Repair firms that keep heavy industrial robots running need a replacement joint reducer for the wrist. Can you design one? It's a ratio 57 gearbox with the housing held, and the robot supplies motor, brake and encoder. We'd sell about 3,000 a year. It's a premium product, so accuracy comes before price, but we still watch cost. We're a gear-cutting and machining shop. Our grinder only does round and flat faces; any other ground shape has to go out.

Rating is 588 N m at 15 rpm out, with bursts to 70 rpm. Every start and stop brings 1,470 N m, and a rare emergency stop 2,940 N m. The arm bolts straight to the output with no other bearing, so expect 1,700 N m of tilt and 7.8 kN of thrust as well. Keep lost motion under 1.5 arcminutes and aim for 6,000 hours at rating. Stay under 16 kg so a fitter can handle it. It's filled with grease once fitted and works in any position; sealing between housing and output is yours.

The robot fixes the rest. Housing: 190 mm pilot sealed with 2 mm O-ring cord, and a 222 mm flange, 15 mm thick. On a 206 mm circle it has M8 clearance holes every 22.5° (none at 225°), 8 mm pins at 101.25° and 281.25°, and M8 jacking threads every 90° from 56.25°. There's 25 mm of depth behind the flange seat, with room beyond that only for the heads of the arm's bolts. Output: a 160 mm face 60 mm in front of that seat, with a 62 mm pilot recess 5 mm deep. Three M12 through bolts and three 10 mm pins sit on a 104 mm circle, in pairs 20° apart. The motor's gear comes in from the output side. Its hub slides by hand onto a JIS 15 x 10 x 1.25 spline, held by an M12 x 1 nut and tab washer; that stub ends 24 mm beyond the output face.

The designer's answer:

**What the joint has to carry**

At 588 N m the input needs 588/57 = 10.3 N m, or about 13 N m if I allow 80% efficiency. The housing reacts 588 x 56/57 = 578 N m. Starts and stops multiply this by 2.5, an emergency stop by 5. Tilt and thrust go through the same unit, so the output bearings belong inside it.

**Keeping tooth play away from the arm**

A planetary train is the obvious choice for our hobs. We cannot grind teeth, so I allow 0.04 mm off each tooth, 0.08 mm per mesh. Even at a ring radius of 76.5 mm that gives 0.08/76.5 rad = 3.6 arcminutes at the output, more than twice the limit.

A cycloid stage last, with spur gears before it, divides the spur play by the cycloid's ratio. With 40 pins, the same 0.08 mm at the gear's 24.5 mm pitch radius becomes 0.08/24.5/40 rad = 0.28 arcminute.

A single cycloid stage with one central eccentric would also work. But that eccentric would turn at 57 x 70 = 3,990 rpm in a burst, and separate pins would have to take the torque out of the discs. Three cranks do both jobs and turn at 40 x 70 = 2,800 rpm in the carrier.

The ratio is 1 + 40 x 28/20 = 57. Module 1.75 puts the cranks at a radius of 42 mm, and the gear tips reach 68 mm from the axis, inside the 160 mm output.

**Two discs in a ring of forty pins**

Each disc has 39 lobes, is 11.9 mm thick and orbits by 1.5 mm. It reacts 289 N m, which means a sideways push of 289/(40 x 1.5 mm) = 4.8 kN. One disc would send twice that into the main bearings. Two opposed discs cancel the force and leave a couple of 4.8 kN x 12 mm = 58 N m. The lobes start a quarter of a lobe round, so the second disc is the same piece turned over.

The 6 mm pins lie in grooves in the case, on a 153 mm circle. They are 0.005 mm under the groove and graded in steps of 0.001 mm. The main bearings' outer rings keep them in endways.

Three posts on the carrier pass through windows in the discs. The windows are 2 mm larger all round, which leaves 0.5 mm at the closest point of the orbit.

**Holding the arm without another bearing**

Two 130 x 165 x 18 angular-contact bearings sit back to back, one on each side of the pins. Their centres are 42 mm apart. The 25° contact angle stretches the effective span to 42 + 147.5 x tan 25° = 111 mm, so tilt loads each with 1,700/0.111 = 15.3 kN. Face to face, the same angle would take that length away. A ground spacer behind the rear inner ring sets the preload.

The rear plate closes the carrier. Half the torque crosses that joint through three taper pins of 8.3 mm at a radius of 52 mm: at a start, 735/(3 x 0.052)/54 mm² = 87 MPa with friction ignored. Three M10 screws clamp it.

**Cranks without play**

Each eccentric carries 289/(3 x 0.042) = 2.3 kN from torque and 4.8/3 = 1.6 kN from the push. With the radial part of the pin load I estimate 4.8 kN. Caged 5 mm rollers run straight on the 26 mm eccentric and the disc's 36 mm bore, because separate races would take up room.

Crank play acts at only 42 mm. A cup with 0.012 mm of freedom would cost 0.012/42 rad = 1 arcminute, so the tapered bearings' cups are pressed into 34.98 mm bores. Ground shims behind them set height and preload.

The next larger cup is 40 mm and needs a 42.5 mm circlip groove. With the 40 mm input bearing at the centre, the two grooves would overlap by 0.5 mm. So the cups are 35 mm, which is too small for an emergency stop.

**Bringing the torque in**

The input shaft runs in two 17 x 40 x 12 ball bearings, with 0.3 mm of end float so that they are never pinched. At the 12 mm spline root, 13 N m gives 16 x 13/(π x 0.012³) = 38 MPa. The motor gear's side load also bends the neck below the pinion; that has to be checked once the gear's size is known. The pinion is pressed on. Above it the spline has 0.04 mm of play, so the robot's hub slides on by hand. Each spur tooth carries about 248 N; over 5 mm of width that is 248/(5 x 1.75 x 0.32) = 89 MPa at the root.

A nitrile lip seal runs on the 160 mm output at 0.6 m/s in a 70 rpm burst. No cables or hoses pass through: the shaft takes the centre.

**Accuracy from a plain grinder**

- **Case, carrier and rear plate** are ductile iron castings, machined bright. All forty grooves are broached in one stroke, so the land is open at both ends and the bearing seats are wider than the grooves. The seats are then ground true to the grooves.
- **Carrier and rear plate** are pinned together and their bearing seats ground as a pair. They carry a match mark and cannot be swapped singly.
- **Discs** are forged and carburised; we grind faces and bores. The lobes go out for profile grinding from those bores, since quenching would distort lobes that were only milled.
- **Cranks, input shaft and gears** are turned from 16MnCr5 bar, hobbed and carburised. A flat on each crank's tail is the datum for its spline and both throws. A dimple on each spur gear shows the fitter the same direction.
- **Pins** are headed blanks, hardened and ground. Washers and shims are stamped, and the spacer is cut from sheet.

Bearings, circlips, screws and taper pins are bought. The roller sets and the lip seal are made to order, which is a supply risk: delivery for 3,000 reducers a year has yet to be agreed with their makers.

**Building it and opening it again**

The carrier takes its front circlips, shims, cups and main bearing, then the case. Discs and cranks go in as one group, followed by the pins, the rear bearing, and the plate with its spacer. Taper pins and screws close the joint. The rear cups are drawn in while the cranks are turned, until they drag, then shimmed and backed by circlips. Input shaft, seal, pinion and gears come last.

For service, the taper pins have M5 pulling threads and three M6 screws jack the plate off the posts. The inner rings stand 2.5 mm proud of their shoulders for a puller.

**Check against the brief**

- **Ratio 57:** met.
- **588 N m for 6,000 hours:** to be tested. I estimate 6,800 hours for the crank bearings. Pin contact is about 1,000 MPa with perfect teeth. Real ones may raise it to 1,500 MPa, right at what lasts, so it is the weak spot. How the pins share the load has to be worked out with the lobes' real tolerances before release.
- **70 rpm bursts:** to be tested for heat.
- **1,470 N m:** to be tested. The tapered bearings see an estimated 9.3 kN against 14.6 kN static.
- **2,940 N m:** missed. The front tapered bearings reach about 18.6 kN, 27% over their static rating, and the roller sets reach theirs. They should be inspected after such a stop. Before release, smaller input bearings must make room for larger crank bearings rated at least a tenth above 18.6 kN static. Still to be checked are the thin iron left round them, their way through the 36 mm disc bores, and whether their width fits under the spur gears, with 3 mm to spare behind the flange seat. The model still has the 35 mm cups and the 40 mm input bearings. The roller sets need more or thicker rollers as well. They must be tested at that torque too, and so must the input spline, which has no hard case under the pinion.
- **Tilt and thrust:** to be tested; the combined load must be confirmed with the bearing maker.
- **Lost motion under 1.5 arcminutes:** to be tested. The sum is 0.93: pins 0.35, rollers 0.16, spur teeth 0.28, crank splines 0.14. Pressing in the main bearings widens the case and adds about 0.2, so most units will need larger pins. The pins' share depends on the outside lobe grinding, which is still unproven.
- **Under 16 kg:** met on estimate. The budget is 13 kg and the pieces add up to about 13.8 kg.
- **25 mm behind the seat:** met, 22 mm. The heads of the arm's M12 bolts lie on the rear plate and stand out beyond that.
- **Robot interfaces:** met in the sizes given, including the hand-sliding hub; one opening in the arm is to be confirmed. The gear pockets leave the 62 mm recess as three arcs of about 11 mm. Gears 6 mm wide would lie level with its floor, and pinion teeth 7.5 mm wide would stand 1.5 mm above it, in the way of a spigot that uses the full 5 mm. So the gears are 5 mm wide and the pinion's teeth 5.5 mm, which puts them 1 mm and 0.5 mm below the floor. Only the pinion's 23 mm hub stands 2.5 mm above it, to stop the robot's hub. The buyer has to confirm that the arm's opening round the robot's hub is wider than 23 mm.
- **Sealing:** to be tested in all positions, with the grease in. The unit has no filling port of its own, so the buyer has to confirm that the robot's ports can fill it.
- **Cost at 3,000 a year:** not costed.

design.py (build123d, millimetres) builds the pieces and their assembly, and ends with product, the parts list, where each made piece names the folder of its shop programs. Its other words: bodies: what moves as one, the first standing still; joins: how the copies of a body hold; joints: a tree, each at 0 in the pose drawn; loops: pins that close a linkage; couples: gears, screws, belts and cables; order: each copy with the way it comes from, and how far; show: about six seconds of the product at work; stands: false if it is held, hung or bolted down; mounted: what a wall, door or bench holds; part_of: the larger machine; carries: the load of its use; yearly: how many are made in a year; spec: the ratings, loads, sizes and flows of such a product.

FILE: design.py
"""RV cycloidal joint reducer, ratio 57: a spur stage drives three cranks, which orbit two lobed discs in a ring of pins."""

import math

from build123d import *


# Heights (_Z) count from the plane between the two discs, toward the output face.
LEAD = 0.5  # lead-in of bores, seats and shaft ends
EDGE = 0.3  # broken edges
UNDERCUT_W, UNDERCUT_DEPTH = 1, 0.3  # round grinding relief at a shoulder
DRILL_POINT = 140

# Spur stage
PRESSURE_ANGLE = 20
MODULE = 1.75
BACKLASH = 0.04  # off each tooth; the teeth are hobbed and carburised, not ground
ROOT_R = 0.65
GEAR_TEETH, GEAR_D, GEAR_W = 28, 52, 5  # gears and pinion teeth end below the floor of the host's pilot recess
GEAR_Z = 34
RECESS_D, RECESS_FLOOR_D, RECESS_DEPTH = 29.5, 27.5, 1
DIMPLE_R, DIMPLE_D, DIMPLE_DEPTH = 8.2, 1.5, 0.3  # each gear's timing mark, under its circlip
PINION_TEETH, PINION_D, PINION_W = 20, 38, 5.5
HUB_D, HUB_H, HUB_MOUTH_D = 23, 3, 16  # its end stops the host's hub
HUB_R = 0.8  # under the pinion
CRANKS = 3
CRANK_R = MODULE * (GEAR_TEETH + PINION_TEETH) / 2

# Involute spline JIS D 2001 15 x 10 x 1.25 on the cranks and the input shaft
SPLINE_MODULE, SPLINE_TEETH = 1.25, 10
SPLINE_D, SPLINE_ROOT_D = 14.75, 12
SPLINE_MAJOR_D, SPLINE_MINOR_D = 15, 12.5
SPLINE_SHIFT, SPLINE_THINNING = 1.05, 0.23  # together they give the standard's root and tooth thickness
SPLINE_PLAY = 0.01  # across a crank's tooth; all splined bores and shafts are gauged after the quench, and paired
SPLINE_GRIP = 0.02  # press fit under the pinion only, where the shaft has no case and beds in
STUB_PLAY = 0.04  # above the pinion, on teeth and tips: pinion and host's hub slide here by hand
SPLINE_FOOT_Z, INPUT_FOOT_Z = 31.7, 34.5  # where the splines end, on the cranks and the input shaft
NECK_D, NECK_R = 11.8, 1  # room for the hob to run out
CENTRE_D, CENTRE_MOUTH_D, CENTRE_DEPTH = 2, 4.25, 4.5  # centre hole DIN 332 A 2

# Cycloid stage
PINS, PIN_D, PIN_L, PIN_CIRCLE_D = 40, 6, 23.7, 153
PIN_START = 3.75  # the first groove's angle from a bolt hole
# Backlash at the output with ground lobes, in arcminutes: pins 0.35, roller sets 0.16, spur teeth 0.28, crank splines 0.14, together 0.93
PIN_PLAY = 0.005  # under the grooves; the pins are graded in steps of 0.001
LOBES = PINS - 1
THROW = 1.5
PIN_RELIEF, CIRCLE_RELIEF = 0.02, 0.033  # off the generating radii: room for grease at tips and roots
LOBE_START = 90 / LOBES  # a quarter of a lobe, so that the same disc turned over runs half a lobe apart
DISC_PITCH, DISC_W = 12, 11.9  # the pair floats between the main bearings
DISC_HOLE_D = 30
CLAMP_D, CLAMP_R, CLAMP_SPREAD = 5.5, 60, 35  # holes that hold a disc down while its lobes are cut
WINDOW_GAP = THROW + 0.5  # round each post
RATIO = 1 + PINS * GEAR_TEETH / PINION_TEETH

# Bought bearings
MAIN_BORE, MAIN_OD, MAIN_W, MAIN_BALL, MAIN_BALLS = 130, 165, 18, 11, 36  # 71826 AC, contact angle 25 degrees
MAIN_INNER_RIB_D, MAIN_OUTER_RIB_D = 143, 152
TAPER_BORE, TAPER_OD, TAPER_W, CONE_W, CUP_W = 15, 35, 11.75, 11, 10  # 30202
TAPER_ROLLER, TAPER_ROLLERS, TAPER_CORNER = 4.7, 14, 0.6
CUP_ANGLE, ROLLER_LEAN, TAPER_APEX, ROLLER_FROM_APEX = 13.134, 11.067, -57.987, 65.118
ROLLER_D, ROLLER_L, ROLLERS = 5, 9.4, 14  # on the eccentrics
ROLLER_PLAY = 0.002  # across a set: its rollers are graded to suit bore and eccentric
CAGE_BORE, CAGE_OD, CAGE_W, CAGE_PLAY = 30.5, 34.5, 11.3, 0.2
BALL_BORE, BALL_OD, BALL_W, BALL_D, BALLS = 17, 40, 12, 6.75, 8  # 6203
SEAT_FIT, JOURNAL_FIT = 0.02, 0.01  # m5 under the inner rings
MAIN_SEAT_D = MAIN_OD - 0.03  # N7
CUP_SEAT_D = TAPER_OD - 0.02  # N6, so that the cups can't shift when the torque reverses

# Circlips: thickness, groove diameter, groove width, lug, width, plier hole, gap
CLIP_T, CLIP_GROOVE_D, CLIP_SLOT, CLIP_LUG, CLIP_B, CLIP_HOLE, CLIP_GAP = 1, 14.3, 1.1, 3.6, 2.2, 1.7, 2.6  # DIN 471 15 x 1
CLIP_LUG_W, CLIP_BLEND = 3.4, 2
CUP_CLIP = dict(t=1.5, groove=37, slot=1.6, lug=5.4, b=3.4, hole=2.5, gap=6.8)  # DIN 472 35 x 1.5
BALL_CLIP = dict(t=1.75, groove=42.5, slot=1.85, lug=5.8, b=3.9, hole=2.5, gap=7)  # DIN 472 40 x 1.75

# Crankshaft
ECCENTRIC_D = 26
COLLAR_D, COLLAR_W = 31, 1
WASHER_BORE, WASHER_D, WASHER_T = 15.2, 32, 1
SHIM_BORE, SHIM_D, SHIM_T = 27.5, 34.8, 1.2  # ground 0.7 to 1.45: the front one sets the crank's height, the rear one its preload
CRANK_TOP_Z = 41.5
TAIL_D, TAIL_L, TAIL_FLAT, FLAT_L = 13, 4.5, 4, 4  # the flat is the datum of the spline and of both throws
TIMING_ANGLE = 90  # from the front throw to the flat, to a gap of the spline and to the gear's dimple
DISC_BORE_D = ECCENTRIC_D + 2 * ROLLER_D
CONE_Z = DISC_PITCH + WASHER_T
JOURNAL_Z = CONE_Z + CONE_W
TAIL_Z = JOURNAL_Z + TAIL_L
CUP_Z = CONE_Z + TAPER_W
CUP_CLIP_Z = CUP_Z + SHIM_T
GEAR_CLIP_Z = GEAR_Z + GEAR_W - RECESS_DEPTH

# Case
CASE_D, RIM_Z = 190, 42
FLANGE_D, FLANGE_Z, FLANGE_T = 222, 0, 15
BOLT_CIRCLE_D, BOLT_D, BOLT_PLACES, BLANK_PLACE = 206, 9, 16, 10  # M8 clearance; one place of the ring is not drilled
FLANGE_PIN_D, FLANGE_PIN_ANGLE = 8, 101.25
JACK_D, JACKS, JACK_ANGLE = 8, 4, 56.25  # M8 jacking threads
LAND_D = 154  # between the pin grooves
O_GROOVE_D, O_GROOVE_W, O_GROOVE_Z = 187, 2.65, -25  # for the host's O-ring of 2 mm cord
SEAL_OD, SEAL_W, SEAL_Z = 183, 10, 31.5
MAIN_Z = DISC_PITCH + MAIN_W

# Carrier and rear plate
FACE_D, FACE_Z = 160, 45
POCKET_D, POCKET_DEPTH = 65, 11.5
PILOT_D, PILOT_DEPTH, WELL_D = 62, 5, 52
HOLE_R, HOLE_SPREAD = 52, 10
THROUGH_D = 13  # M12 clearance
OUTPUT_PIN_D, OUTPUT_PIN_DEPTH = 10, 25
MARK_R, MARK_D, MARK_DEPTH, MARK_TIP_D, MARK_TIP_DEPTH = 42, 6, 9, 4, 15
INNER_Z = 14  # the faces toward the discs
SHOULDER_D, SHOULDER_H = 138, 2  # behind the main inner rings, whose ribs stand out for a puller
POST_ANGLE = 180 / CRANKS
POST_IN, POST_OUT, POST_FOOT, POST_FLANK, POST_CORNER = 26, 61, 18, 30, 6
SPACER_BORE, SPACER_T = 130.4, 2  # ground 1.7 to 2.4, to preload the main bearings
PLATE_LIP = 5
BACK_Z = MAIN_Z + SPACER_T + PLATE_LIP
PLATE_T = BACK_Z - INNER_Z
SCREW_R, SCREW_D, SCREW_L, SCREW_PITCH = 36, 10, 30, 1.5  # ISO 4762 M10
HEAD_D, HEAD_H, SOCKET_AF, SOCKET_DEPTH = 16, 10, 8, 5.5
SCREW_CLEAR_D, COUNTERBORE_D, COUNTERBORE_DEPTH = 11, 17.5, 11
TAP_DEPTH, TAP_DRILL_DEPTH = 21, 26
DOWEL_D, DOWEL_L, DOWEL_TAPER = 8, 32, 1 / 50  # taper pin ISO 8736
PULL_D, PULL_DEPTH, PULL_CORE_D, PULL_CORE_DEPTH = 5, 8, 4.2, 12  # its M5 thread for a puller
DOWEL_GRIP, DOWEL_DRILL_D, DOWEL_SEAT_L = 0.02, 7.8, 19
DOWEL_HOLE_D = DOWEL_D + DOWEL_TAPER * DOWEL_L / 2 - DOWEL_GRIP  # where the halves meet
DOWEL_DEPTH = FACE_Z + INNER_Z - OUTPUT_PIN_DEPTH + 1  # open to the host's pin holes, for air and a punch
LIFT_D, LIFT_PITCH, LIFT_R, LIFT_SPREAD = 6, 1, 58, 1  # M6 threads that jack the rear plate off the posts
MATCH_R, MATCH_D = 65, 3  # the rear plate's match mark, behind the post with the stepped hole

# Input shaft
BARREL_D = 22  # between the bearings
BALL_Z = INNER_Z + BALL_W
END_FLOAT = 0.3  # before the rear circlip, so that the two ball bearings are never pinched
INPUT_NECK_Z = INPUT_FOOT_Z - 10
SLEEVE_L = GEAR_Z - BALL_Z  # the pinion's hub reaches down to the inner ring
SEAT_TOP_Z = GEAR_Z + PINION_W + HUB_H
SPLINE_TOP_Z, SPLINE_LEAD, STUB_Z = 62, 0.8, 69
THREAD_D, THREAD_PITCH, RELIEF_D, RELIEF_W = 12, 1, 10.5, 2  # M12 x 1 for a lock nut KM1
SLOT_W, SLOT_FLOOR = 4, 4.4  # for a tab washer MB1, ISO 2982-2
SLOT_L = STUB_Z - SPLINE_TOP_Z + SLOT_W / 2  # at full width down to the spline's shoulder

CRANK_ANGLE = 298.3
CARRIER_ANGLE = (PINS * PIN_START - CRANK_ANGLE + 9 * 360) / LOBES - LOBE_START
INPUT_ANGLE = CARRIER_ANGLE - (GEAR_TEETH * (CRANK_ANGLE - CARRIER_ANGLE - 180) - 3 * 360) / PINION_TEETH
GEAR_CLOCK = 180 / GEAR_TEETH  # a spline tooth points at a gap of its gear
CLIP_ANGLE = 296

UP = (Align.CENTER, Align.CENTER, Align.MIN)


def polar(radius, degrees):
    return radius * math.cos(math.radians(degrees)), radius * math.sin(math.radians(degrees))


def broken(corners):
    """Corners (diameter, z) or (diameter, z, chamfer) of a closed half section, as points (radius, z)."""
    plain = [Vector(c[0] / 2, c[1]) for c in corners]
    points = []
    for k, (corner, at) in enumerate(zip(corners, plain)):
        neighbours = (plain[k - 1], plain[(k + 1) % len(plain)])
        points += [at + (n - at).normalized() * corner[2] for n in neighbours] if len(corner) > 2 else [at]
    return [(p.X, p.Y) for p in points]


def half_section(*corners):
    with BuildSketch(Plane.XZ) as section:
        Polygon(*broken(corners), align=None)
    return section.sketch


def drilling(d, depth, mouth=EDGE):
    """A blind hole down from z = 0, with a broken mouth and the drill's point."""
    point = d / 2 / math.tan(math.radians(DRILL_POINT / 2))
    rim = [(d + 2 * mouth, 0), (d, -mouth)] if mouth else [(d, 0)]
    with BuildPart() as hole:
        revolve(half_section((0, 0), *rim, (d, -depth), (0, -depth - point)), Axis.Z)
    return hole.part


def through_hole(d, length, mouth=EDGE):
    """A hole down from z = 0, broken at both mouths."""
    with BuildPart() as hole:
        revolve(half_section((0, 0), (d + 2 * mouth, 0), (d, -mouth), (d, mouth - length), (d + 2 * mouth, -length), (0, -length)), Axis.Z)
    return hole.part


def taper_hole(d, depth):
    """A taper pin's seat, narrowing down from a broken mouth at z = 0."""
    with BuildPart() as hole:
        revolve(half_section((0, 0), (d + 2 * EDGE, 0), (d - DOWEL_TAPER * EDGE, -EDGE), (d - DOWEL_TAPER * depth, -depth), (0, -depth)), Axis.Z)
    return hole.part


def centre_hole():
    cone = (CENTRE_MOUTH_D - CENTRE_D) / 2 / math.tan(math.radians(30))
    point = CENTRE_D / 2 / math.tan(math.radians(DRILL_POINT / 2))
    with BuildPart() as hole:
        revolve(half_section((0, 0), (CENTRE_MOUTH_D, 0), (CENTRE_D, -cone), (CENTRE_D, -CENTRE_DEPTH), (0, -CENTRE_DEPTH - point)), Axis.Z)
    return hole.part


def undercut(d, shoulder, way):
    """The relief of a ground seat that runs up (1) or down (-1) from its shoulder."""
    with BuildPart() as groove:
        with BuildSketch(Plane.XZ):
            with Locations((d / 2 - UNDERCUT_DEPTH + UNDERCUT_W, shoulder + way * UNDERCUT_W / 2)):
                SlotOverall(2 * UNDERCUT_W, UNDERCUT_W)
        revolve(axis=Axis.Z)
    return groove.part


def bearing_bore(d, length, clip_z, clip):
    """A bore up from z = 0 with a lead-in at each end, and the groove of the circlip that backs the outer ring."""
    top = clip_z + clip["t"]
    foot = top - clip["slot"]
    with BuildPart() as bore:
        revolve(half_section((0, 0), (d + 2 * LEAD, 0), (d, LEAD), (d, foot), (clip["groove"], foot), (clip["groove"], top), (d, top),
                             (d, length - EDGE), (d + 2 * EDGE, length), (0, length)), Axis.Z)
    return bore.part


def flank(module, teeth, shift, thinning, root_d, tip_d):
    """One side of an involute tooth from root to tip, as (radius, degrees from the tooth's middle)."""
    alpha = math.radians(PRESSURE_ANGLE)
    base = module * teeth / 2 * math.cos(alpha)
    at_base = (math.pi / 2 + 2 * shift * math.tan(alpha) - thinning / module) / teeth + math.tan(alpha) - alpha
    low = max(base, root_d / 2)
    radii = [low + (tip_d / 2 - low) * k / 4 for k in range(5)]
    return [(r, math.degrees(at_base - math.tan(math.acos(base / r)) + math.acos(base / r))) for r in radii]


def toothed(module, teeth, shift, thinning, root_d, tip_d, root_r=0):
    """The outline of a gear or spline, with a tooth on +x."""
    side, pitch = flank(module, teeth, shift, thinning, root_d, tip_d), 360 / teeth
    if side[0][0] > root_d / 2:
        side.insert(0, (root_d / 2, side[0][1]))
    with BuildSketch() as outline:
        with BuildLine():
            for middle in (k * pitch for k in range(teeth)):
                rising, falling = ([polar(r, middle + way * a) for r, a in side] for way in (-1, 1))
                Spline(*rising)
                ThreePointArc(rising[-1], polar(tip_d / 2, middle), falling[-1])
                Spline(*falling)
                ThreePointArc(falling[0], polar(root_d / 2, middle + pitch / 2), polar(root_d / 2, middle + pitch - side[0][1]))
        make_face()
        if root_r:
            fillet([v for v in outline.vertices() if math.hypot(v.X, v.Y) < root_d / 2 + 0.01], root_r)
    return outline.sketch


def gear_outline(teeth, tip_d):
    return toothed(MODULE, teeth, 0, BACKLASH, MODULE * (teeth - 2.5), tip_d, ROOT_R)


def spline_bore(major_d):
    return toothed(SPLINE_MODULE, SPLINE_TEETH, SPLINE_SHIFT, SPLINE_THINNING, SPLINE_MINOR_D, major_d)


def spline_gaps(play):
    """What the hob takes from a shaft."""
    with BuildSketch() as gaps:
        Circle(SPLINE_MAJOR_D)
        add(toothed(SPLINE_MODULE, SPLINE_TEETH, SPLINE_SHIFT, SPLINE_THINNING + play, SPLINE_ROOT_D, SPLINE_MAJOR_D), mode=Mode.SUBTRACT)
    return gaps.sketch


def clip_groove(z):
    return [(SPLINE_D, z), (CLIP_GROOVE_D, z), (CLIP_GROOVE_D, z + CLIP_SLOT), (SPLINE_D, z + CLIP_SLOT)]


def rims(part, d):
    return part.edges().filter_by(GeomType.CIRCLE).filter_by(lambda edge: math.isclose(2 * edge.radius, d))


def lobe_point(lobes):
    """The disc's rim so many lobes on from its first root: a shortened epitrochoid, less the pin's radius."""
    t, radius = 2 * math.pi * lobes / LOBES, PIN_CIRCLE_D / 2 - CIRCLE_RELIEF
    ring, crank = Vector(math.cos(t), math.sin(t)), Vector(math.cos(PINS * t), math.sin(PINS * t))
    normal = (ring * radius - crank * PINS * THROW).normalized()
    point = (ring * radius - crank * THROW - normal * ((PIN_D - PIN_PLAY) / 2 - PIN_RELIEF)).rotate(Axis.Z, LOBE_START)
    return point.X, point.Y


def post_outline(grow=0):
    """A post on +x, or the window round it."""
    foot = POST_FOOT / 2 + grow * math.tan(math.radians(45 - POST_FLANK / 2))
    far = foot + POST_OUT * math.tan(math.radians(POST_FLANK))
    inside = POST_IN - grow
    with BuildSketch() as outline:
        Polygon((inside, -foot), (inside + POST_OUT, -far), (inside + POST_OUT, far), (inside, foot), align=None)
        Circle(POST_OUT + grow, mode=Mode.INTERSECT)
        fillet([v for v in outline.vertices() if abs(v.Y) > 1], POST_CORNER + grow)
    return outline.sketch


def on_posts(radius, aside=0):
    return [polar(radius, POST_ANGLE + aside + 360 * k / CRANKS) for k in range(CRANKS)]


CRANK_SPOTS = [polar(CRANK_R, 360 * k / CRANKS) for k in range(CRANKS)]
THROUGH_SPOTS, DOWEL_SPOTS, SCREW_SPOTS = on_posts(HOLE_R, -HOLE_SPREAD), on_posts(HOLE_R, HOLE_SPREAD), on_posts(SCREW_R)
CLAMP_SPOTS = on_posts(CLAMP_R, -CLAMP_SPREAD) + on_posts(CLAMP_R, CLAMP_SPREAD)
LIFT_SPOTS = on_posts(LIFT_R, LIFT_SPREAD)
MARK_SPOT, MATCH_SPOT = on_posts(MARK_R)[-1], on_posts(MATCH_R)[-1]
DIMPLE_SPOT = polar(DIMPLE_R, GEAR_CLOCK + TIMING_ANGLE)
PIN_SPOTS = [polar(PIN_CIRCLE_D / 2, PIN_START + 360 * k / PINS) for k in range(PINS)]
BOLT_SPOTS = [polar(BOLT_CIRCLE_D / 2, 360 * k / BOLT_PLACES) for k in range(BOLT_PLACES) if k != BLANK_PLACE]
JACK_SPOTS = [polar(BOLT_CIRCLE_D / 2, JACK_ANGLE + 360 * k / JACKS) for k in range(JACKS)]
FLANGE_PIN_SPOTS = [polar(BOLT_CIRCLE_D / 2, FLANGE_PIN_ANGLE + turn) for turn in (0, 180)]


def pin_ring_outline():
    """The case's land with its pin grooves, their edges rounded."""
    with BuildSketch() as outline:
        Circle(LAND_D / 2)
        with Locations(*PIN_SPOTS):
            Circle(PIN_D / 2)
        fillet([v for v in outline.vertices() if abs(v.Y) > EDGE and math.hypot(v.X, v.Y) < LAND_D / 2 + 0.001], EDGE)
    return outline.sketch


def make_case():
    with BuildPart() as case:
        revolve(half_section(
            (MAIN_SEAT_D, -MAIN_Z, LEAD), (CASE_D, -MAIN_Z, 2 * LEAD), (CASE_D, FLANGE_Z - FLANGE_T),  # rear pilot
            (FLANGE_D, FLANGE_Z - FLANGE_T, LEAD), (FLANGE_D, FLANGE_Z, LEAD), (CASE_D, FLANGE_Z), (CASE_D, RIM_Z, EDGE),
            (SEAL_OD, RIM_Z, EDGE), (SEAL_OD, SEAL_Z), (MAIN_SEAT_D, SEAL_Z, LEAD),
            (MAIN_SEAT_D, DISC_PITCH), (LAND_D, DISC_PITCH), (LAND_D, -DISC_PITCH), (MAIN_SEAT_D, -DISC_PITCH)), Axis.Z)
        with BuildSketch(Plane.XY.offset(O_GROOVE_Z)):
            Circle(FLANGE_D / 2)
            Circle(O_GROOVE_D / 2, mode=Mode.SUBTRACT)
        extrude(amount=O_GROOVE_W, mode=Mode.SUBTRACT)
        # All grooves are broached in one stroke instead of ground, and the bearing seats are ground true to them
        extrude(pin_ring_outline(), DISC_PITCH, both=True, mode=Mode.SUBTRACT)
        for spots, d in ((BOLT_SPOTS, BOLT_D), (JACK_SPOTS, JACK_D), (FLANGE_PIN_SPOTS, FLANGE_PIN_D)):
            with Locations(*[(x, y, FLANGE_Z) for x, y in spots]):
                add(through_hole(d, FLANGE_T), mode=Mode.SUBTRACT)
    return case.part


def make_carrier():
    web = FACE_Z - POCKET_DEPTH - INNER_Z
    with BuildPart() as carrier:
        revolve(half_section(
            (0, INNER_Z), (MAIN_BORE + SEAT_FIT, INNER_Z, LEAD), (MAIN_BORE + SEAT_FIT, MAIN_Z), (SHOULDER_D, MAIN_Z),
            (SHOULDER_D, MAIN_Z + SHOULDER_H), (FACE_D, MAIN_Z + SHOULDER_H, LEAD), (FACE_D, FACE_Z, LEAD), (0, FACE_Z)), Axis.Z)
        add(undercut(MAIN_BORE, MAIN_Z, -1), mode=Mode.SUBTRACT)
        with BuildSketch():
            with PolarLocations(0, CRANKS, POST_ANGLE):
                add(post_outline())
        extrude(amount=INNER_Z, both=True)
        # Cloverleaf pocket of the spur stage, and the host's pilot
        with BuildSketch(Plane.XY.offset(FACE_Z)):
            Circle(WELL_D / 2)
            with Locations(*CRANK_SPOTS):
                Circle(POCKET_D / 2)
        extrude(amount=-POCKET_DEPTH, mode=Mode.SUBTRACT)
        with BuildSketch(Plane.XY.offset(FACE_Z)):
            Circle(PILOT_D / 2)
        extrude(amount=-PILOT_DEPTH, mode=Mode.SUBTRACT)
        chamfer(carrier.faces().sort_by(Axis.Z)[-1].inner_wires()[0].edges(), EDGE)
        with Locations((0, 0, INNER_Z)):
            add(bearing_bore(BALL_OD, web, BALL_Z - INNER_Z, BALL_CLIP), mode=Mode.SUBTRACT)
            with Locations(*CRANK_SPOTS):
                add(bearing_bore(CUP_SEAT_D, web, CUP_CLIP_Z - INNER_Z, CUP_CLIP), mode=Mode.SUBTRACT)
        # The host's bolts and pins
        with Locations((0, 0, FACE_Z)):
            with Locations(*THROUGH_SPOTS):
                add(through_hole(THROUGH_D, FACE_Z + INNER_Z), mode=Mode.SUBTRACT)
            with Locations(*DOWEL_SPOTS):
                add(drilling(OUTPUT_PIN_D, OUTPUT_PIN_DEPTH), mode=Mode.SUBTRACT)
            with Locations(MARK_SPOT):
                add(drilling(MARK_D, MARK_DEPTH, LEAD), mode=Mode.SUBTRACT)
                add(drilling(MARK_TIP_D, MARK_TIP_DEPTH), mode=Mode.SUBTRACT)
        # The rear plate's screws and pins
        with Locations(*[Location((x, y, -INNER_Z), (180, 0, 0)) for x, y in SCREW_SPOTS]):
            CounterSinkHole(SCREW_D / 2, SCREW_D / 2 + EDGE, TAP_DEPTH, 90)
            add(drilling(SCREW_D - SCREW_PITCH, TAP_DRILL_DEPTH), mode=Mode.SUBTRACT)
        with Locations(*[Location((x, y, -INNER_Z), (180, 0, 0)) for x, y in DOWEL_SPOTS]):
            add(drilling(DOWEL_DRILL_D, DOWEL_DEPTH, 0), mode=Mode.SUBTRACT)
            add(taper_hole(DOWEL_HOLE_D, DOWEL_SEAT_L), mode=Mode.SUBTRACT)
    return carrier.part


def make_rear_plate():
    # Plate and carrier are a matched pair: all their bearing seats are ground while they are screwed and pinned together
    with BuildPart() as plate:
        revolve(half_section((0, 0), (SHOULDER_D, 0, LEAD), (SHOULDER_D, PLATE_LIP, EDGE), (MAIN_BORE + SEAT_FIT, PLATE_LIP),
                             (MAIN_BORE + SEAT_FIT, PLATE_T, LEAD), (0, PLATE_T)), Axis.Z)
        add(undercut(MAIN_BORE, PLATE_LIP, 1), mode=Mode.SUBTRACT)
        with Locations(Location((0, 0, PLATE_T), (180, 0, 0))):
            add(bearing_bore(BALL_OD, PLATE_T, BALL_Z + END_FLOAT - INNER_Z, BALL_CLIP), mode=Mode.SUBTRACT)
            with Locations(*CRANK_SPOTS):
                add(bearing_bore(CUP_SEAT_D, PLATE_T, CUP_CLIP_Z - INNER_Z, CUP_CLIP), mode=Mode.SUBTRACT)
        with Locations((0, 0, PLATE_T)):
            for spots, d in ((THROUGH_SPOTS, THROUGH_D), (DOWEL_SPOTS, DOWEL_HOLE_D), (LIFT_SPOTS, LIFT_D)):
                with Locations(*spots):
                    add(through_hole(d, PLATE_T), mode=Mode.SUBTRACT)
        with Locations(*[Location((x, y, 0), (180, 0, 0)) for x, y in DOWEL_SPOTS]):
            add(taper_hole(DOWEL_HOLE_D + DOWEL_TAPER * PLATE_T, PLATE_T), mode=Mode.SUBTRACT)
        with Locations(MATCH_SPOT):
            Cone(MATCH_D / 2, 0, MATCH_D / 2, align=UP, mode=Mode.SUBTRACT)
        with Locations(*[Location((x, y, 0), (180, 0, 0)) for x, y in SCREW_SPOTS]):
            CounterBoreHole(SCREW_CLEAR_D / 2, COUNTERBORE_D / 2, COUNTERBORE_DEPTH)
    return plate.part


def make_cycloid_disc():
    # The hardened lobes go out to be profile-ground from the finished bores
    with BuildPart() as disc:
        with BuildSketch():
            with BuildLine():
                for k in range(LOBES):
                    Spline(*[lobe_point(k + step / 32) for step in range(33)])
            make_face()
            with PolarLocations(0, CRANKS, POST_ANGLE):
                add(post_outline(WINDOW_GAP), mode=Mode.SUBTRACT)
            Circle(DISC_HOLE_D / 2, mode=Mode.SUBTRACT)
        extrude(amount=DISC_W / 2, both=True)
        with Locations(*[(x, y, DISC_W / 2) for x, y in CRANK_SPOTS]):
            add(through_hole(DISC_BORE_D, DISC_W), mode=Mode.SUBTRACT)
        with Locations(*CLAMP_SPOTS):
            Hole(CLAMP_D / 2)
    return disc.part


def make_crankshaft():
    journal = TAPER_BORE + JOURNAL_FIT
    with BuildPart() as crank:
        revolve(half_section(
            (0, -TAIL_Z), (TAIL_D, -TAIL_Z, LEAD), (TAIL_D, -JOURNAL_Z), (journal, -JOURNAL_Z, LEAD), (journal, JOURNAL_Z, LEAD), (NECK_D, JOURNAL_Z),
            (NECK_D, SPLINE_FOOT_Z), (SPLINE_D, SPLINE_FOOT_Z), *clip_groove(GEAR_Z - CLIP_SLOT), *clip_groove(GEAR_CLIP_Z),
            (SPLINE_D, CRANK_TOP_Z, EDGE), (0, CRANK_TOP_Z)), Axis.Z)
        fillet(rims(crank, NECK_D), NECK_R)
        extrude(Plane.XY.offset(SPLINE_FOOT_Z) * spline_gaps(SPLINE_PLAY), CRANK_TOP_Z - SPLINE_FOOT_Z, mode=Mode.SUBTRACT)
        for side in (1, -1):
            with Locations((side * THROW, 0, side * DISC_PITCH / 2)):
                Cylinder(ECCENTRIC_D / 2, DISC_PITCH)
        Cylinder(COLLAR_D / 2, COLLAR_W)
        chamfer([rim for rim in rims(crank, ECCENTRIC_D) if abs(rim.arc_center.Z) > COLLAR_W], EDGE)
        for side in (1, -1):
            add(undercut(TAPER_BORE, side * DISC_PITCH, side), mode=Mode.SUBTRACT)
            with Locations((side * THROW, 0)):
                add(undercut(ECCENTRIC_D, side * COLLAR_W / 2, side), mode=Mode.SUBTRACT)
        with Locations(Rot(0, 0, TIMING_ANGLE) * Pos(TAIL_FLAT + TAIL_D / 2, 0, -TAIL_Z)):
            Box(TAIL_D, TAIL_D, FLAT_L, align=UP, mode=Mode.SUBTRACT)
        with Locations(Pos(0, 0, CRANK_TOP_Z), Location((0, 0, -TAIL_Z), (180, 0, 0))):
            add(centre_hole(), mode=Mode.SUBTRACT)
    return crank.part


def make_input_shaft():
    journal, seat, tips = BALL_BORE + JOURNAL_FIT, SPLINE_D + SPLINE_GRIP, SPLINE_D - STUB_PLAY
    with BuildPart() as shaft:
        revolve(half_section(
            (0, -BALL_Z), (journal, -BALL_Z, LEAD), (journal, -INNER_Z), (BARREL_D, -INNER_Z, EDGE),
            (BARREL_D, INNER_Z, EDGE), (journal, INNER_Z), (journal, INPUT_NECK_Z, LEAD), (NECK_D, INPUT_NECK_Z),
            (NECK_D, INPUT_FOOT_Z), (seat, INPUT_FOOT_Z), (seat, SEAT_TOP_Z), (tips, SEAT_TOP_Z), (tips, SPLINE_TOP_Z, SPLINE_LEAD),
            (RELIEF_D, SPLINE_TOP_Z), (RELIEF_D, SPLINE_TOP_Z + RELIEF_W), (THREAD_D, SPLINE_TOP_Z + RELIEF_W),
            (THREAD_D, STUB_Z, (THREAD_D - RELIEF_D) / 2), (0, STUB_Z)), Axis.Z)
        fillet(rims(shaft, NECK_D), NECK_R)
        for foot, top, play in ((INPUT_FOOT_Z, SEAT_TOP_Z, -SPLINE_GRIP), (SEAT_TOP_Z, SPLINE_TOP_Z, STUB_PLAY)):
            extrude(Plane.XY.offset(foot) * spline_gaps(play), top - foot, mode=Mode.SUBTRACT)
        for side in (1, -1):
            add(undercut(BALL_BORE, side * INNER_Z, side), mode=Mode.SUBTRACT)
        with BuildSketch(Plane.YZ.offset(SLOT_FLOOR)):
            with Locations((0, STUB_Z)):
                SlotOverall(2 * SLOT_L, SLOT_W, rotation=90)
        extrude(amount=THREAD_D / 2, mode=Mode.SUBTRACT)
        with Locations(Pos(0, 0, STUB_Z), Location((0, 0, -BALL_Z), (180, 0, 0))):
            add(centre_hole(), mode=Mode.SUBTRACT)
    return shaft.part


def make_spur_gear():
    with BuildPart() as gear:
        extrude(gear_outline(GEAR_TEETH, GEAR_D), GEAR_W)
        with Locations((0, 0, GEAR_W - RECESS_DEPTH)):
            Cone(RECESS_FLOOR_D / 2, RECESS_D / 2, RECESS_DEPTH, align=UP, mode=Mode.SUBTRACT)
        extrude(Rot(0, 0, GEAR_CLOCK) * spline_bore(SPLINE_MAJOR_D), GEAR_W, mode=Mode.SUBTRACT)
        with Locations((*DIMPLE_SPOT, GEAR_W - RECESS_DEPTH)):
            add(drilling(DIMPLE_D, DIMPLE_DEPTH, 0), mode=Mode.SUBTRACT)
    return gear.part


def make_pinion():
    top = PINION_W + HUB_H
    with BuildPart() as pinion:
        extrude(gear_outline(PINION_TEETH, PINION_D), PINION_W)
        revolve(half_section((0, -SLEEVE_L), (HUB_D, -SLEEVE_L, EDGE), (HUB_D, top, EDGE), (0, top)), Axis.Z)
        fillet([rim for rim in rims(pinion, HUB_D) if abs(rim.arc_center.Z) < EDGE], HUB_R)
        with Locations((0, 0, top)):
            add(drilling(SPLINE_ROOT_D, top, (HUB_MOUTH_D - SPLINE_ROOT_D) / 2), mode=Mode.SUBTRACT)
        with Locations(Location((0, 0, -SLEEVE_L), (180, 0, 0))):  # the long hub passes clear over the shaft's seat
            add(drilling(HUB_MOUTH_D, SLEEVE_L - LEAD), mode=Mode.SUBTRACT)
        extrude(spline_bore(SPLINE_D), top, both=True, mode=Mode.SUBTRACT)
    return pinion.part


def make_ring_pin():
    with BuildPart() as pin:
        Cylinder((PIN_D - PIN_PLAY) / 2, PIN_L)
        chamfer(pin.edges().filter_by(GeomType.CIRCLE), EDGE)
    return pin.part


def flat_ring(bore, d, thickness):
    with BuildPart() as ring:
        with BuildSketch():
            Circle(d / 2)
            Circle(bore / 2, mode=Mode.SUBTRACT)
        extrude(amount=thickness)
    return ring.part


def make_crank_washer():
    return flat_ring(WASHER_BORE, WASHER_D, WASHER_T)


def make_cup_shim():
    return flat_ring(SHIM_BORE, SHIM_D, SHIM_T)


def make_preload_spacer():
    return flat_ring(SPACER_BORE, SHOULDER_D, SPACER_T)


def ball_race(corners, pitch_d, z, ball):
    with BuildPart() as ring:
        revolve(half_section(*corners), Axis.Z)
        with Locations((0, 0, z)):
            Torus(pitch_d / 2, ball / 2 + 0.02, mode=Mode.SUBTRACT)
    return ring.part


def caged_balls(pitch_d, z, ball, count):
    with BuildPart() as balls:
        with BuildSketch(Plane.XZ):
            with Locations((pitch_d / 2, z)):
                Rectangle(0.2 * ball, 1.25 * ball)
        revolve(axis=Axis.Z)
        with Locations((0, 0, z)):
            with PolarLocations(pitch_d / 2, count):
                Sphere(ball / 2, rotation=(0, 0, 90))
    return balls.part


MAIN_TRACK = ((MAIN_BORE + MAIN_OD) / 2, MAIN_W / 2, MAIN_BALL)
BALL_TRACK = ((BALL_BORE + BALL_OD) / 2, BALL_W / 2, BALL_D)


def make_main_outer_ring():
    low = MAIN_TRACK[0] + MAIN_BALL - LEAD
    return ball_race([(MAIN_OUTER_RIB_D, 0, EDGE), (MAIN_OD, 0, LEAD), (MAIN_OD, MAIN_W, LEAD), (low, MAIN_W), (low, MAIN_W / 2), (MAIN_OUTER_RIB_D, MAIN_W / 2)], *MAIN_TRACK)


def make_main_inner_ring():
    low = MAIN_TRACK[0] - MAIN_BALL + LEAD
    return ball_race([(MAIN_BORE, 0, LEAD), (low, 0), (low, MAIN_W / 2), (MAIN_INNER_RIB_D, MAIN_W / 2), (MAIN_INNER_RIB_D, MAIN_W, EDGE), (MAIN_BORE, MAIN_W, LEAD)], *MAIN_TRACK)


def make_main_balls():
    return caged_balls(*MAIN_TRACK, MAIN_BALLS)


def make_input_outer_ring():
    rib = BALL_TRACK[0] + 0.6 * BALL_D
    return ball_race([(rib, 0), (BALL_OD, 0, LEAD), (BALL_OD, BALL_W, LEAD), (rib, BALL_W)], *BALL_TRACK)


def make_input_inner_ring():
    rib = BALL_TRACK[0] - 0.6 * BALL_D
    return ball_race([(BALL_BORE, 0, LEAD), (rib, 0), (rib, BALL_W), (BALL_BORE, BALL_W, LEAD)], *BALL_TRACK)


def make_input_balls():
    return caged_balls(*BALL_TRACK, BALLS)


def make_taper_cup():
    slope = math.tan(math.radians(CUP_ANGLE))
    with BuildPart() as cup:
        Cylinder(TAPER_OD / 2, CUP_W, align=UP)
        fillet(cup.edges().filter_by(GeomType.CIRCLE).sort_by(Axis.Z)[0], TAPER_CORNER)
        Cone(0.04 - TAPER_APEX * slope, 0.04 + (CUP_W - TAPER_APEX) * slope, CUP_W, align=UP, mode=Mode.SUBTRACT)
    return cup.part


def make_taper_cone():
    taper = math.radians(CUP_ANGLE - ROLLER_LEAN)
    slope = math.tan(math.radians(ROLLER_LEAN) - taper)
    length = 0.68 * CONE_W
    low, high = TAPER_W - 0.87 * CONE_W, TAPER_W - 0.19 * CONE_W  # the raceway lies between two ribs
    d_low, d_high = (2 * (z - TAPER_APEX) * slope + 0.1 for z in (low, high))
    small_rib, large_rib = d_low + 0.24 * TAPER_ROLLER, d_high + 0.7 * TAPER_ROLLER
    cage, sheet = (TAPER_BORE + TAPER_OD) / 4 + 0.2 * TAPER_ROLLER, 0.12 * TAPER_ROLLER
    flare = 0.41 * CONE_W * math.tan(math.radians(ROLLER_LEAN))
    with BuildPart() as cone:
        with Locations((0, 0, (low + high) / 2)):
            Cone(cage - flare, cage + flare, 0.82 * CONE_W)
            Cone(cage - flare - sheet, cage + flare - sheet, 0.82 * CONE_W, mode=Mode.SUBTRACT)
        with PolarLocations(0, TAPER_ROLLERS):
            with Locations(Pos(0, 0, TAPER_APEX) * Rot(0, ROLLER_LEAN, 0) * Pos(0, 0, ROLLER_FROM_APEX)):
                Cone((ROLLER_FROM_APEX - length / 2) * math.tan(taper), (ROLLER_FROM_APEX + length / 2) * math.tan(taper), length)
        revolve(half_section((TAPER_BORE, TAPER_W - CONE_W), (small_rib, TAPER_W - CONE_W), (small_rib, low), (d_low, low), (d_high, high),
                             (large_rib, high), (large_rib, TAPER_W), (TAPER_BORE, TAPER_W, LEAD)), Axis.Z)
    return cone.part


def make_roller_set():
    pitch_r = (ECCENTRIC_D + ROLLER_D) / 2
    with BuildPart() as rollers:
        Cylinder(CAGE_OD / 2, CAGE_W)
        Hole(CAGE_BORE / 2)
        with PolarLocations(pitch_r, ROLLERS):
            Cylinder((ROLLER_D + CAGE_PLAY) / 2, ROLLER_L, mode=Mode.SUBTRACT)
            Cylinder((ROLLER_D - ROLLER_PLAY / 2) / 2, ROLLER_L)
    return rollers.part


def make_lip_seal():
    # Points are (out from the shaft, up from the seat); lips and rim are as fitted, without their oversize
    shell = [(9.3, 7.4), (9.3, 0), (11, 0), (11.5, 1), (11.5, 9), (10.5, 9.5)]
    air_side = [(10.3, 10), (9.1, 10), (8.9, 8.9), (8.5, 8.9), (8.3, 9.5), (2.5, 9.5), (2.1, 8.6), (1.7, 8.6)]
    dust_lip = [(1.2, 9.8), (0, 10), (0, 9.5), (1.2, 7.4)]
    main_lip = [(1.4, 5.4), (0, 2.6), (1.6, 0.8), (3.2, 0.8), (3.2, 1.8), (2.8, 2.4), (2.8, 6.6), (3.6, 7.4)]
    with BuildPart() as seal:
        with BuildSketch(Plane.XZ):
            with Locations((FACE_D / 2, 0)):
                Polygon(*shell, *air_side, *dust_lip, *main_lip, align=None)
            with Locations((FACE_D / 2 + 3.3, 3.2)):
                Circle(0.9)  # garter spring
        revolve(axis=Axis.Z)
    return seal.part


def make_shaft_circlip():
    inner, across = CLIP_GROOVE_D / 2, (CLIP_GAP + CLIP_LUG_W) / 2
    down = math.sqrt((inner + CLIP_LUG - CLIP_HOLE) ** 2 - across**2)
    with BuildPart() as ring:
        with BuildSketch() as flat:
            with Locations((0, 0.2 * CLIP_B)):
                Circle(inner + 0.8 * CLIP_B)  # the ring thins toward its lugs
            with Locations((-across, -0.6 * inner), (across, -0.6 * inner)):
                Rectangle(CLIP_LUG_W, inner + CLIP_LUG, align=(Align.CENTER, Align.MAX))
            fillet([v for v in flat.vertices() if abs(v.X) > across and v.Y > -inner - CLIP_B], CLIP_BLEND)
            Circle(inner + CLIP_LUG, mode=Mode.INTERSECT)
            Circle(inner, mode=Mode.SUBTRACT)
            Rectangle(CLIP_GAP, inner + 2 * CLIP_LUG, align=(Align.CENTER, Align.MAX), mode=Mode.SUBTRACT)
            fillet([v for v in flat.vertices() if abs(v.X) < across or v.Y < -down - CLIP_HOLE / 2], 0.2 * CLIP_B)
            with Locations((-across, -down), (across, -down)):
                Circle(CLIP_HOLE / 2, mode=Mode.SUBTRACT)
        extrude(amount=CLIP_T)
    return ring.part


def bore_circlip(t, groove, slot, lug, b, hole, gap):
    outer = groove / 2
    reach, across = outer - lug + hole, gap / 2 + hole
    turn = math.asin(across / reach)
    with BuildPart() as ring:
        with BuildSketch() as flat:
            Circle(outer + b)
            with Locations((0, -0.2 * b)):
                Circle(outer - 0.8 * b, mode=Mode.SUBTRACT)  # the ring thins toward its lugs
            with Locations(Rot(0, 0, math.degrees(turn)) * Pos(-gap / 4, -outer)):
                Rectangle(2 * hole + gap / 2, 2 * lug)
            mirror(about=Plane.YZ)
            Circle(outer, mode=Mode.INTERSECT)
            Rectangle(gap, 2 * outer, align=(Align.CENTER, Align.MAX), mode=Mode.SUBTRACT)
            fillet(flat.vertices(), 0.2 * b)
            with Locations(*[(side * across, -reach * math.cos(turn)) for side in (-1, 1)]):
                Circle(hole / 2, mode=Mode.SUBTRACT)
        extrude(amount=t)
    return ring.part


def make_cup_circlip():
    return bore_circlip(**CUP_CLIP)


def make_input_circlip():
    return bore_circlip(**BALL_CLIP)


def make_screw():
    with BuildPart() as screw:
        revolve(half_section((0, -SCREW_L), (SCREW_D, -SCREW_L, LEAD), (SCREW_D, 0), (HEAD_D, 0), (HEAD_D, HEAD_H, 2 * LEAD), (0, HEAD_H)), Axis.Z)
        with BuildSketch(Plane.XY.offset(HEAD_H)):
            RegularPolygon(SOCKET_AF / 2, 6, major_radius=False)
        extrude(amount=-SOCKET_DEPTH, mode=Mode.SUBTRACT)
    return screw.part


def make_dowel():
    with BuildPart() as dowel:
        revolve(half_section((0, 0), (DOWEL_D + DOWEL_TAPER * DOWEL_L, 0, LEAD), (DOWEL_D, DOWEL_L, LEAD), (0, DOWEL_L)), Axis.Z)
        Cylinder(PULL_D / 2, PULL_DEPTH, align=UP, mode=Mode.SUBTRACT)
        Cylinder(PULL_CORE_D / 2, PULL_CORE_DEPTH, align=UP, mode=Mode.SUBTRACT)
    return dowel.part

# Places. Of each pair, the one toward the output face comes first.
IN_CASE = Pos(0, 0, BACK_Z)
IN_CARRIER = IN_CASE * Rot(0, 0, CARRIER_ANGLE)
ON_INPUT = IN_CASE * Rot(0, 0, INPUT_ANGLE)
IN_BORES = [IN_CARRIER * Rot(0, 0, 360 * k / CRANKS) * Pos(CRANK_R, 0) for k in range(CRANKS)]
ON_CRANKS = [Pos(bore.position) * Rot(0, 0, CRANK_ANGLE) for bore in IN_BORES]
SIDES = (Location(), Rot(0, 180, 0))
ON_ECCENTRICS = [crank * side * Pos(THROW, 0, (DISC_PITCH + COLLAR_W / 2) / 2) for side in SIDES for crank in ON_CRANKS]
DISC_OFFSET = Vector(*polar(THROW, CRANK_ANGLE), DISC_PITCH / 2)

if __name__ == "__main__":
    disc, crankshaft, gear, pin, washer = make_cycloid_disc(), make_crankshaft(), make_spur_gear(), make_ring_pin(), make_crank_washer()
    main_outer, main_inner, main_balls = make_main_outer_ring(), make_main_inner_ring(), make_main_balls()
    input_outer, input_inner, input_balls = make_input_outer_ring(), make_input_inner_ring(), make_input_balls()
    cup, cone, roller_set, screw, dowel = make_taper_cup(), make_taper_cone(), make_roller_set(), make_screw(), make_dowel()
    shim, shaft_clip, cup_clip, input_clip = make_cup_shim(), make_shaft_circlip(), make_cup_circlip(), make_input_circlip()
    assembly = Compound(children=[
        IN_CASE * make_case(),  # Case-1
        IN_CASE * Pos(0, 0, SEAL_Z) * make_lip_seal(),  # Lip seal-1
        *[IN_CASE * Pos(x, y) * pin for x, y in PIN_SPOTS],  # Ring pin
        *[IN_CASE * side * Pos(0, 0, DISC_PITCH) * main_outer for side in SIDES],  # Main outer ring
        *[IN_CASE * side * Pos(0, 0, DISC_PITCH) * main_inner for side in SIDES],  # Main inner ring
        *[IN_CASE * side * Pos(0, 0, DISC_PITCH) * main_balls for side in SIDES],  # Main balls
        IN_CARRIER * make_carrier(),  # Carrier-1
        IN_CARRIER * Pos(0, 0, -BACK_Z) * make_rear_plate(),  # Rear plate-1
        IN_CARRIER * Pos(0, 0, PLATE_LIP - BACK_Z) * make_preload_spacer(),  # Preload spacer-1
        *[IN_CARRIER * Location((x, y, COUNTERBORE_DEPTH - BACK_Z), (180, 0, 0)) * screw for x, y in SCREW_SPOTS],  # Screw
        *[IN_CARRIER * Pos(x, y, -INNER_Z - DOWEL_L / 2) * dowel for x, y in DOWEL_SPOTS],  # Dowel
        Pos(DISC_OFFSET) * IN_CARRIER * disc,  # Cycloid disc-1
        Pos(-DISC_OFFSET) * IN_CARRIER * Rot(180, 0, 0) * disc,  # Cycloid disc-2
        *[crank * crankshaft for crank in ON_CRANKS],  # Crankshaft
        *[eccentric * roller_set for eccentric in ON_ECCENTRICS],  # Roller set
        *[crank * side * Pos(0, 0, DISC_PITCH) * washer for side in SIDES for crank in ON_CRANKS],  # Crank washer
        *[crank * side * Location((0, 0, CUP_Z), (180, 0, 0)) * cone for side in SIDES for crank in ON_CRANKS],  # Taper cone
        *[bore * side * Location((0, 0, CUP_Z), (180, 0, 0)) * cup for side in SIDES for bore in IN_BORES],  # Taper cup
        *[bore * side * Pos(0, 0, CUP_Z) * shim for side in SIDES for bore in IN_BORES],  # Cup shim
        *[bore * side * Pos(0, 0, CUP_CLIP_Z) * cup_clip for side in SIDES for bore in IN_BORES],  # Cup circlip
        *[crank * Location((0, 0, GEAR_Z), (0, 0, -GEAR_CLOCK)) * gear for crank in ON_CRANKS],  # Spur gear
        *[crank * Location((0, 0, z), (0, 0, CLIP_ANGLE - CRANK_ANGLE)) * shaft_clip for z in (GEAR_CLIP_Z, GEAR_Z - CLIP_T) for crank in ON_CRANKS],  # Shaft circlip
        ON_INPUT * make_input_shaft(),  # Input shaft-1
        ON_INPUT * Pos(0, 0, GEAR_Z) * make_pinion(),  # Pinion-1
        *[IN_CARRIER * side * Pos(0, 0, INNER_Z) * input_outer for side in SIDES],  # Input outer ring
        *[IN_CARRIER * side * Pos(0, 0, INNER_Z) * input_inner for side in SIDES],  # Input inner ring
        *[IN_CARRIER * side * Pos(0, 0, INNER_Z) * input_balls for side in SIDES],  # Input balls
        *[IN_CARRIER * side * Pos(0, 0, BALL_Z + gap) * Rot(0, 0, 90 + POST_ANGLE) * input_clip for side, gap in zip(SIDES, (0, END_FLOAT))],  # Input circlip
    ])


def copies(name, *numbers):
    return [f"{name}-{n}" for n in numbers]


def bearing(name, number):
    return [f"{name} {part}-{number}" for part in ("outer ring", "inner ring", "balls")]


def hinge(name, on, moves, place):
    return {"name": name, "type": "hinge", "on": on, "moves": moves, "at": list(place.position), "axis": [0, 0, 1]}


def put(names, side, travel):
    return {"put": names, "from": [0, 0, side], "travel": travel}


def made(folder, material, finish):
    return {"folder": folder, "material": material, "finish": finish}


def bought(name, grams, material="bearing steel 100Cr6", finish="ground steel"):
    return {"bought": name, "material": material, "finish": finish, "grams": grams}


def circlip(name, grams):
    return {**bought(name, grams, "spring steel", "blackened spring steel"), "flexible": True}


FRONT, REAR = 1, -1
FRONTS, REARS = (1, 2, 3), (4, 5, 6)
GEAR_STEEL = "case-hardening steel 16MnCr5"
MATT = "#8d8884 steel"  # as carburised
MAIN_BEARING = "angular contact ball bearing 71826 AC, 130 x 165 x 18"
INPUT_BEARING = "deep groove ball bearing 6203 C3, 17 x 40 x 12"
TAPER_BEARING = "taper roller bearing 30202, 15 x 35 x 11.75"
RATED_TORQUE, RATED_TILT, RATED_THRUST = 588, 1700, 7800
TILT_ARM = 500
START_TORQUE = 2.5 * RATED_TORQUE

product = {
    "name": "RV cycloidal joint reducer, ratio 57",
    "yearly": 3000,
    "part_of": "industrial robot",
    "stands": False,
    "mounted": ["Case-1"],
    "pieces": {
        # Their grade is the pearlitic EN-GJS-700-2
        "Case": made("case", "ductile iron", "ground steel"),
        "Carrier": made("carrier", "ductile iron", "ground steel"),
        "Rear plate": made("rear_plate", "ductile iron", "ground steel"),
        "Cycloid disc": made("cycloid_disc", GEAR_STEEL, "ground steel"),
        "Crankshaft": made("crankshaft", GEAR_STEEL, MATT),
        "Input shaft": made("input_shaft", GEAR_STEEL, MATT),
        "Spur gear": made("spur_gear", GEAR_STEEL, MATT),
        "Pinion": made("pinion", GEAR_STEEL, MATT),
        "Ring pin": made("ring_pin", "bearing steel 100Cr6", "ground steel"),
        "Crank washer": made("crank_washer", "spring steel", "steel"),
        "Cup shim": made("cup_shim", "spring steel", "ground steel"),
        "Preload spacer": made("preload_spacer", "steel C45", "ground steel"),
        "Main outer ring": bought(MAIN_BEARING, 300),
        "Main inner ring": bought(MAIN_BEARING, 255),
        "Main balls": bought(MAIN_BEARING, 215),
        "Input outer ring": bought(INPUT_BEARING, 33),
        "Input inner ring": bought(INPUT_BEARING, 19),
        "Input balls": bought(INPUT_BEARING, 13),
        "Taper cup": bought(TAPER_BEARING, 16),
        "Taper cone": bought(TAPER_BEARING, 34),
        "Roller set": bought("needle roller and cage bearing 26 x 36 x 11.3", 26),  # this and the seal are sizes that their makers supply to order
        "Lip seal": bought("rotary shaft seal 160 x 183 x 10, type AS, nbr", 115, "rubber NBR", "black rubber"),
        "Shaft circlip": circlip("shaft circlip DIN 471 15 x 1, groove 14.3 x 1.1", 0.7),
        "Cup circlip": circlip("bore circlip DIN 472 35 x 1.5, groove 37 x 1.6", 3.3),
        "Input circlip": circlip("bore circlip DIN 472 40 x 1.75, groove 42.5 x 1.85", 5),
        "Screw": {"bought": "ISO4762 M10x30", "finish": "blackened steel"},  # class 12.9, tightened to 70 N m and locked with thread glue
        "Dowel": bought("taper pin with internal thread ISO 8736 A 8 x 32, 1:50, ground steel", 12, "free-cutting steel 11SMnPb30"),
    },
    "bodies": {
        "case": ["Case-1", "Lip seal-1", *copies("Main outer ring", 1, 2), *copies("Ring pin", *range(1, PINS + 1))],
        "carrier": ["Carrier-1", "Rear plate-1", "Preload spacer-1", *copies("Screw", *FRONTS), *copies("Dowel", *FRONTS),
                    *copies("Main inner ring", 1, 2), *copies("Main balls", 1, 2), *copies("Taper cup", *FRONTS, *REARS),
                    *copies("Cup shim", *FRONTS, *REARS), *copies("Cup circlip", *FRONTS, *REARS), *copies("Input outer ring", 1, 2), *copies("Input circlip", 1, 2)],
        "input": ["Input shaft-1", "Pinion-1", *copies("Input inner ring", 1, 2), *copies("Input balls", 1, 2)],
        **{f"crank {k}": [f"Crankshaft-{k}", f"Spur gear-{k}", *(c for name in ("Roller set", "Crank washer", "Taper cone", "Shaft circlip") for c in copies(name, k, k + CRANKS))]
           for k in FRONTS},
        "front disc": ["Cycloid disc-1"],
        "rear disc": ["Cycloid disc-2"],
    },
    "joins": [
        ["Lip seal-1", "Case-1", "press"],
        *[[ring, "Case-1", "press"] for ring in copies("Main outer ring", 1, 2)],
        ["Main inner ring-1", "Carrier-1", "press"],
        ["Main inner ring-2", "Rear plate-1", "press"],
        *[[pin, half, "press"] for pin in copies("Dowel", *FRONTS) for half in ("Carrier-1", "Rear plate-1")],
        *[[cone, f"Crankshaft-{k}", "press"] for k in FRONTS for cone in copies("Taper cone", k, k + CRANKS)],
        *[[clip, f"Crankshaft-{k}", "snap"] for k in FRONTS for clip in copies("Shaft circlip", k, k + CRANKS)],
        *[[cup, half, "press"] for numbers, half in ((FRONTS, "Carrier-1"), (REARS, "Rear plate-1")) for cup in copies("Taper cup", *numbers)],
        # Circlips back the cups, which are pressed in, and the input outer rings, which slide in H7 bores
        *[[clip, "Carrier-1", "snap"] for clip in (*copies("Cup circlip", *FRONTS), "Input circlip-1")],
        *[[clip, "Rear plate-1", "snap"] for clip in (*copies("Cup circlip", *REARS), "Input circlip-2")],
        *[[ring, "Input shaft-1", "press"] for ring in copies("Input inner ring", 1, 2)],
        ["Pinion-1", "Input shaft-1", "press"],
    ],
    "joints": [
        hinge("output", "case", "carrier", IN_CASE),
        hinge("input", "carrier", "input", ON_INPUT),  # 56 turns in the carrier are 57 against the case
        *[hinge(f"crank {k}", "carrier", f"crank {k}", ON_CRANKS[k - 1]) for k in FRONTS],
        hinge("front disc", "crank 1", "front disc", ON_ECCENTRICS[0]),
        hinge("rear disc", "crank 1", "rear disc", ON_ECCENTRICS[CRANKS]),
    ],
    "loops": [{"between": [disc, f"crank {k + 1}"], "at": list(ON_ECCENTRICS[first + k].position), "axis": [0, 0, 1]}
              for disc, first in (("front disc", 0), ("rear disc", CRANKS)) for k in (1, 2)],
    "couples": [
        *[{"follows": f"crank {k}", "drive": "input", "ratio": -PINION_TEETH / GEAR_TEETH, "between": [f"Spur gear-{k}", "Pinion-1"]} for k in FRONTS],
        {"follows": "output", "drive": "crank 1", "ratio": -1 / PINS, "between": ["Cycloid disc-1", "Ring pin-34"]},
    ],
    "order": [
        put(["Carrier-1"], FRONT, 0),
        put(copies("Cup circlip", *FRONTS), FRONT, 30),
        put(copies("Cup shim", *FRONTS), REAR, 50),
        put(copies("Taper cup", *FRONTS), REAR, 50),
        put(bearing("Main", 1), REAR, 50),
        put(["Case-1"], REAR, 70),
        {"group": "discs and cranks", "steps": [
            {"put": ["Cycloid disc-2"]},
            *[step for k in FRONTS for step in (
                {"group": f"crank {k}", "steps": [
                    {"put": [f"Crankshaft-{k}"]},
                    *[put([f"{name}-{n}"], side, 45) for n, side in ((k, FRONT), (k + CRANKS, REAR)) for name in ("Roller set", "Crank washer", "Taper cone")]]},
                put([f"@crank {k}"], FRONT, 30))],
            put(["Cycloid disc-1"], FRONT, 45)]},
        put(["@discs and cranks"], REAR, 80),
        put(copies("Ring pin", *range(1, PINS + 1)), REAR, 50),
        put(bearing("Main", 2), REAR, 25),
        {"group": "rear plate", "steps": [{"put": ["Rear plate-1"]}, put(["Preload spacer-1"], FRONT, 25)]},  # ground to the gauged depth from inner ring to posts
        put(["@rear plate"], REAR, 25),  # on its own carrier, by the match mark
        put(copies("Dowel", *FRONTS), REAR, 40),
        put(copies("Screw", *FRONTS), REAR, 45),
        put(copies("Taper cup", *REARS), REAR, 30),  # drawn in by a screw press while the cranks are turned, until they drag
        put(copies("Cup shim", *REARS), REAR, 20),
        put(copies("Cup circlip", *REARS), REAR, 20),
        {"group": "input shaft", "steps": [{"put": ["Input shaft-1"]}, put(bearing("Input", 2), REAR, 20)]},
        put(["@input shaft"], REAR, 110),
        put(["Input circlip-2"], REAR, 20),
        put(bearing("Input", 1), FRONT, 60),
        put(["Input circlip-1"], FRONT, 50),
        put(["Lip seal-1"], FRONT, 40),  # greased, over a fitting sleeve
        put(copies("Shaft circlip", *REARS), FRONT, 40),
        put(["Pinion-1"], FRONT, 40),  # pressed while the shaft's rear end stands on an anvil
        put(copies("Spur gear", *FRONTS), FRONT, 40),  # slid into mesh with all three dimples facing the way of the cranks' flats
        put(copies("Shaft circlip", *FRONTS), FRONT, 35),
    ],
    "show": [{"move": {"input": 45 * (RATIO - 1)}, "seconds": 4}, {"move": {"input": 0}, "seconds": 3}],
    "carries": [{"on": ["Carrier-1"], "newtons": RATED_THRUST}],
    "spec": {
        "size": [FLANGE_D, FLANGE_D, BACK_Z + STUB_Z],
        "grams": 13000,
        "loads": [{"joint": "output", "newton_metres": START_TORQUE},
                  {"on": "Carrier-1", "newtons": 1000 * RATED_TILT / TILT_ARM, "way": [1, 0, 0], "at": [0, 0, BACK_Z + TILT_ARM]}],
        "mates": [["Case-1", f"PCD {BOLT_CIRCLE_D}"], ["Carrier-1", f"PCD {2 * HOLE_R}"], ["Input shaft-1", f"M{THREAD_D}x{THREAD_PITCH}"]],
    },
}
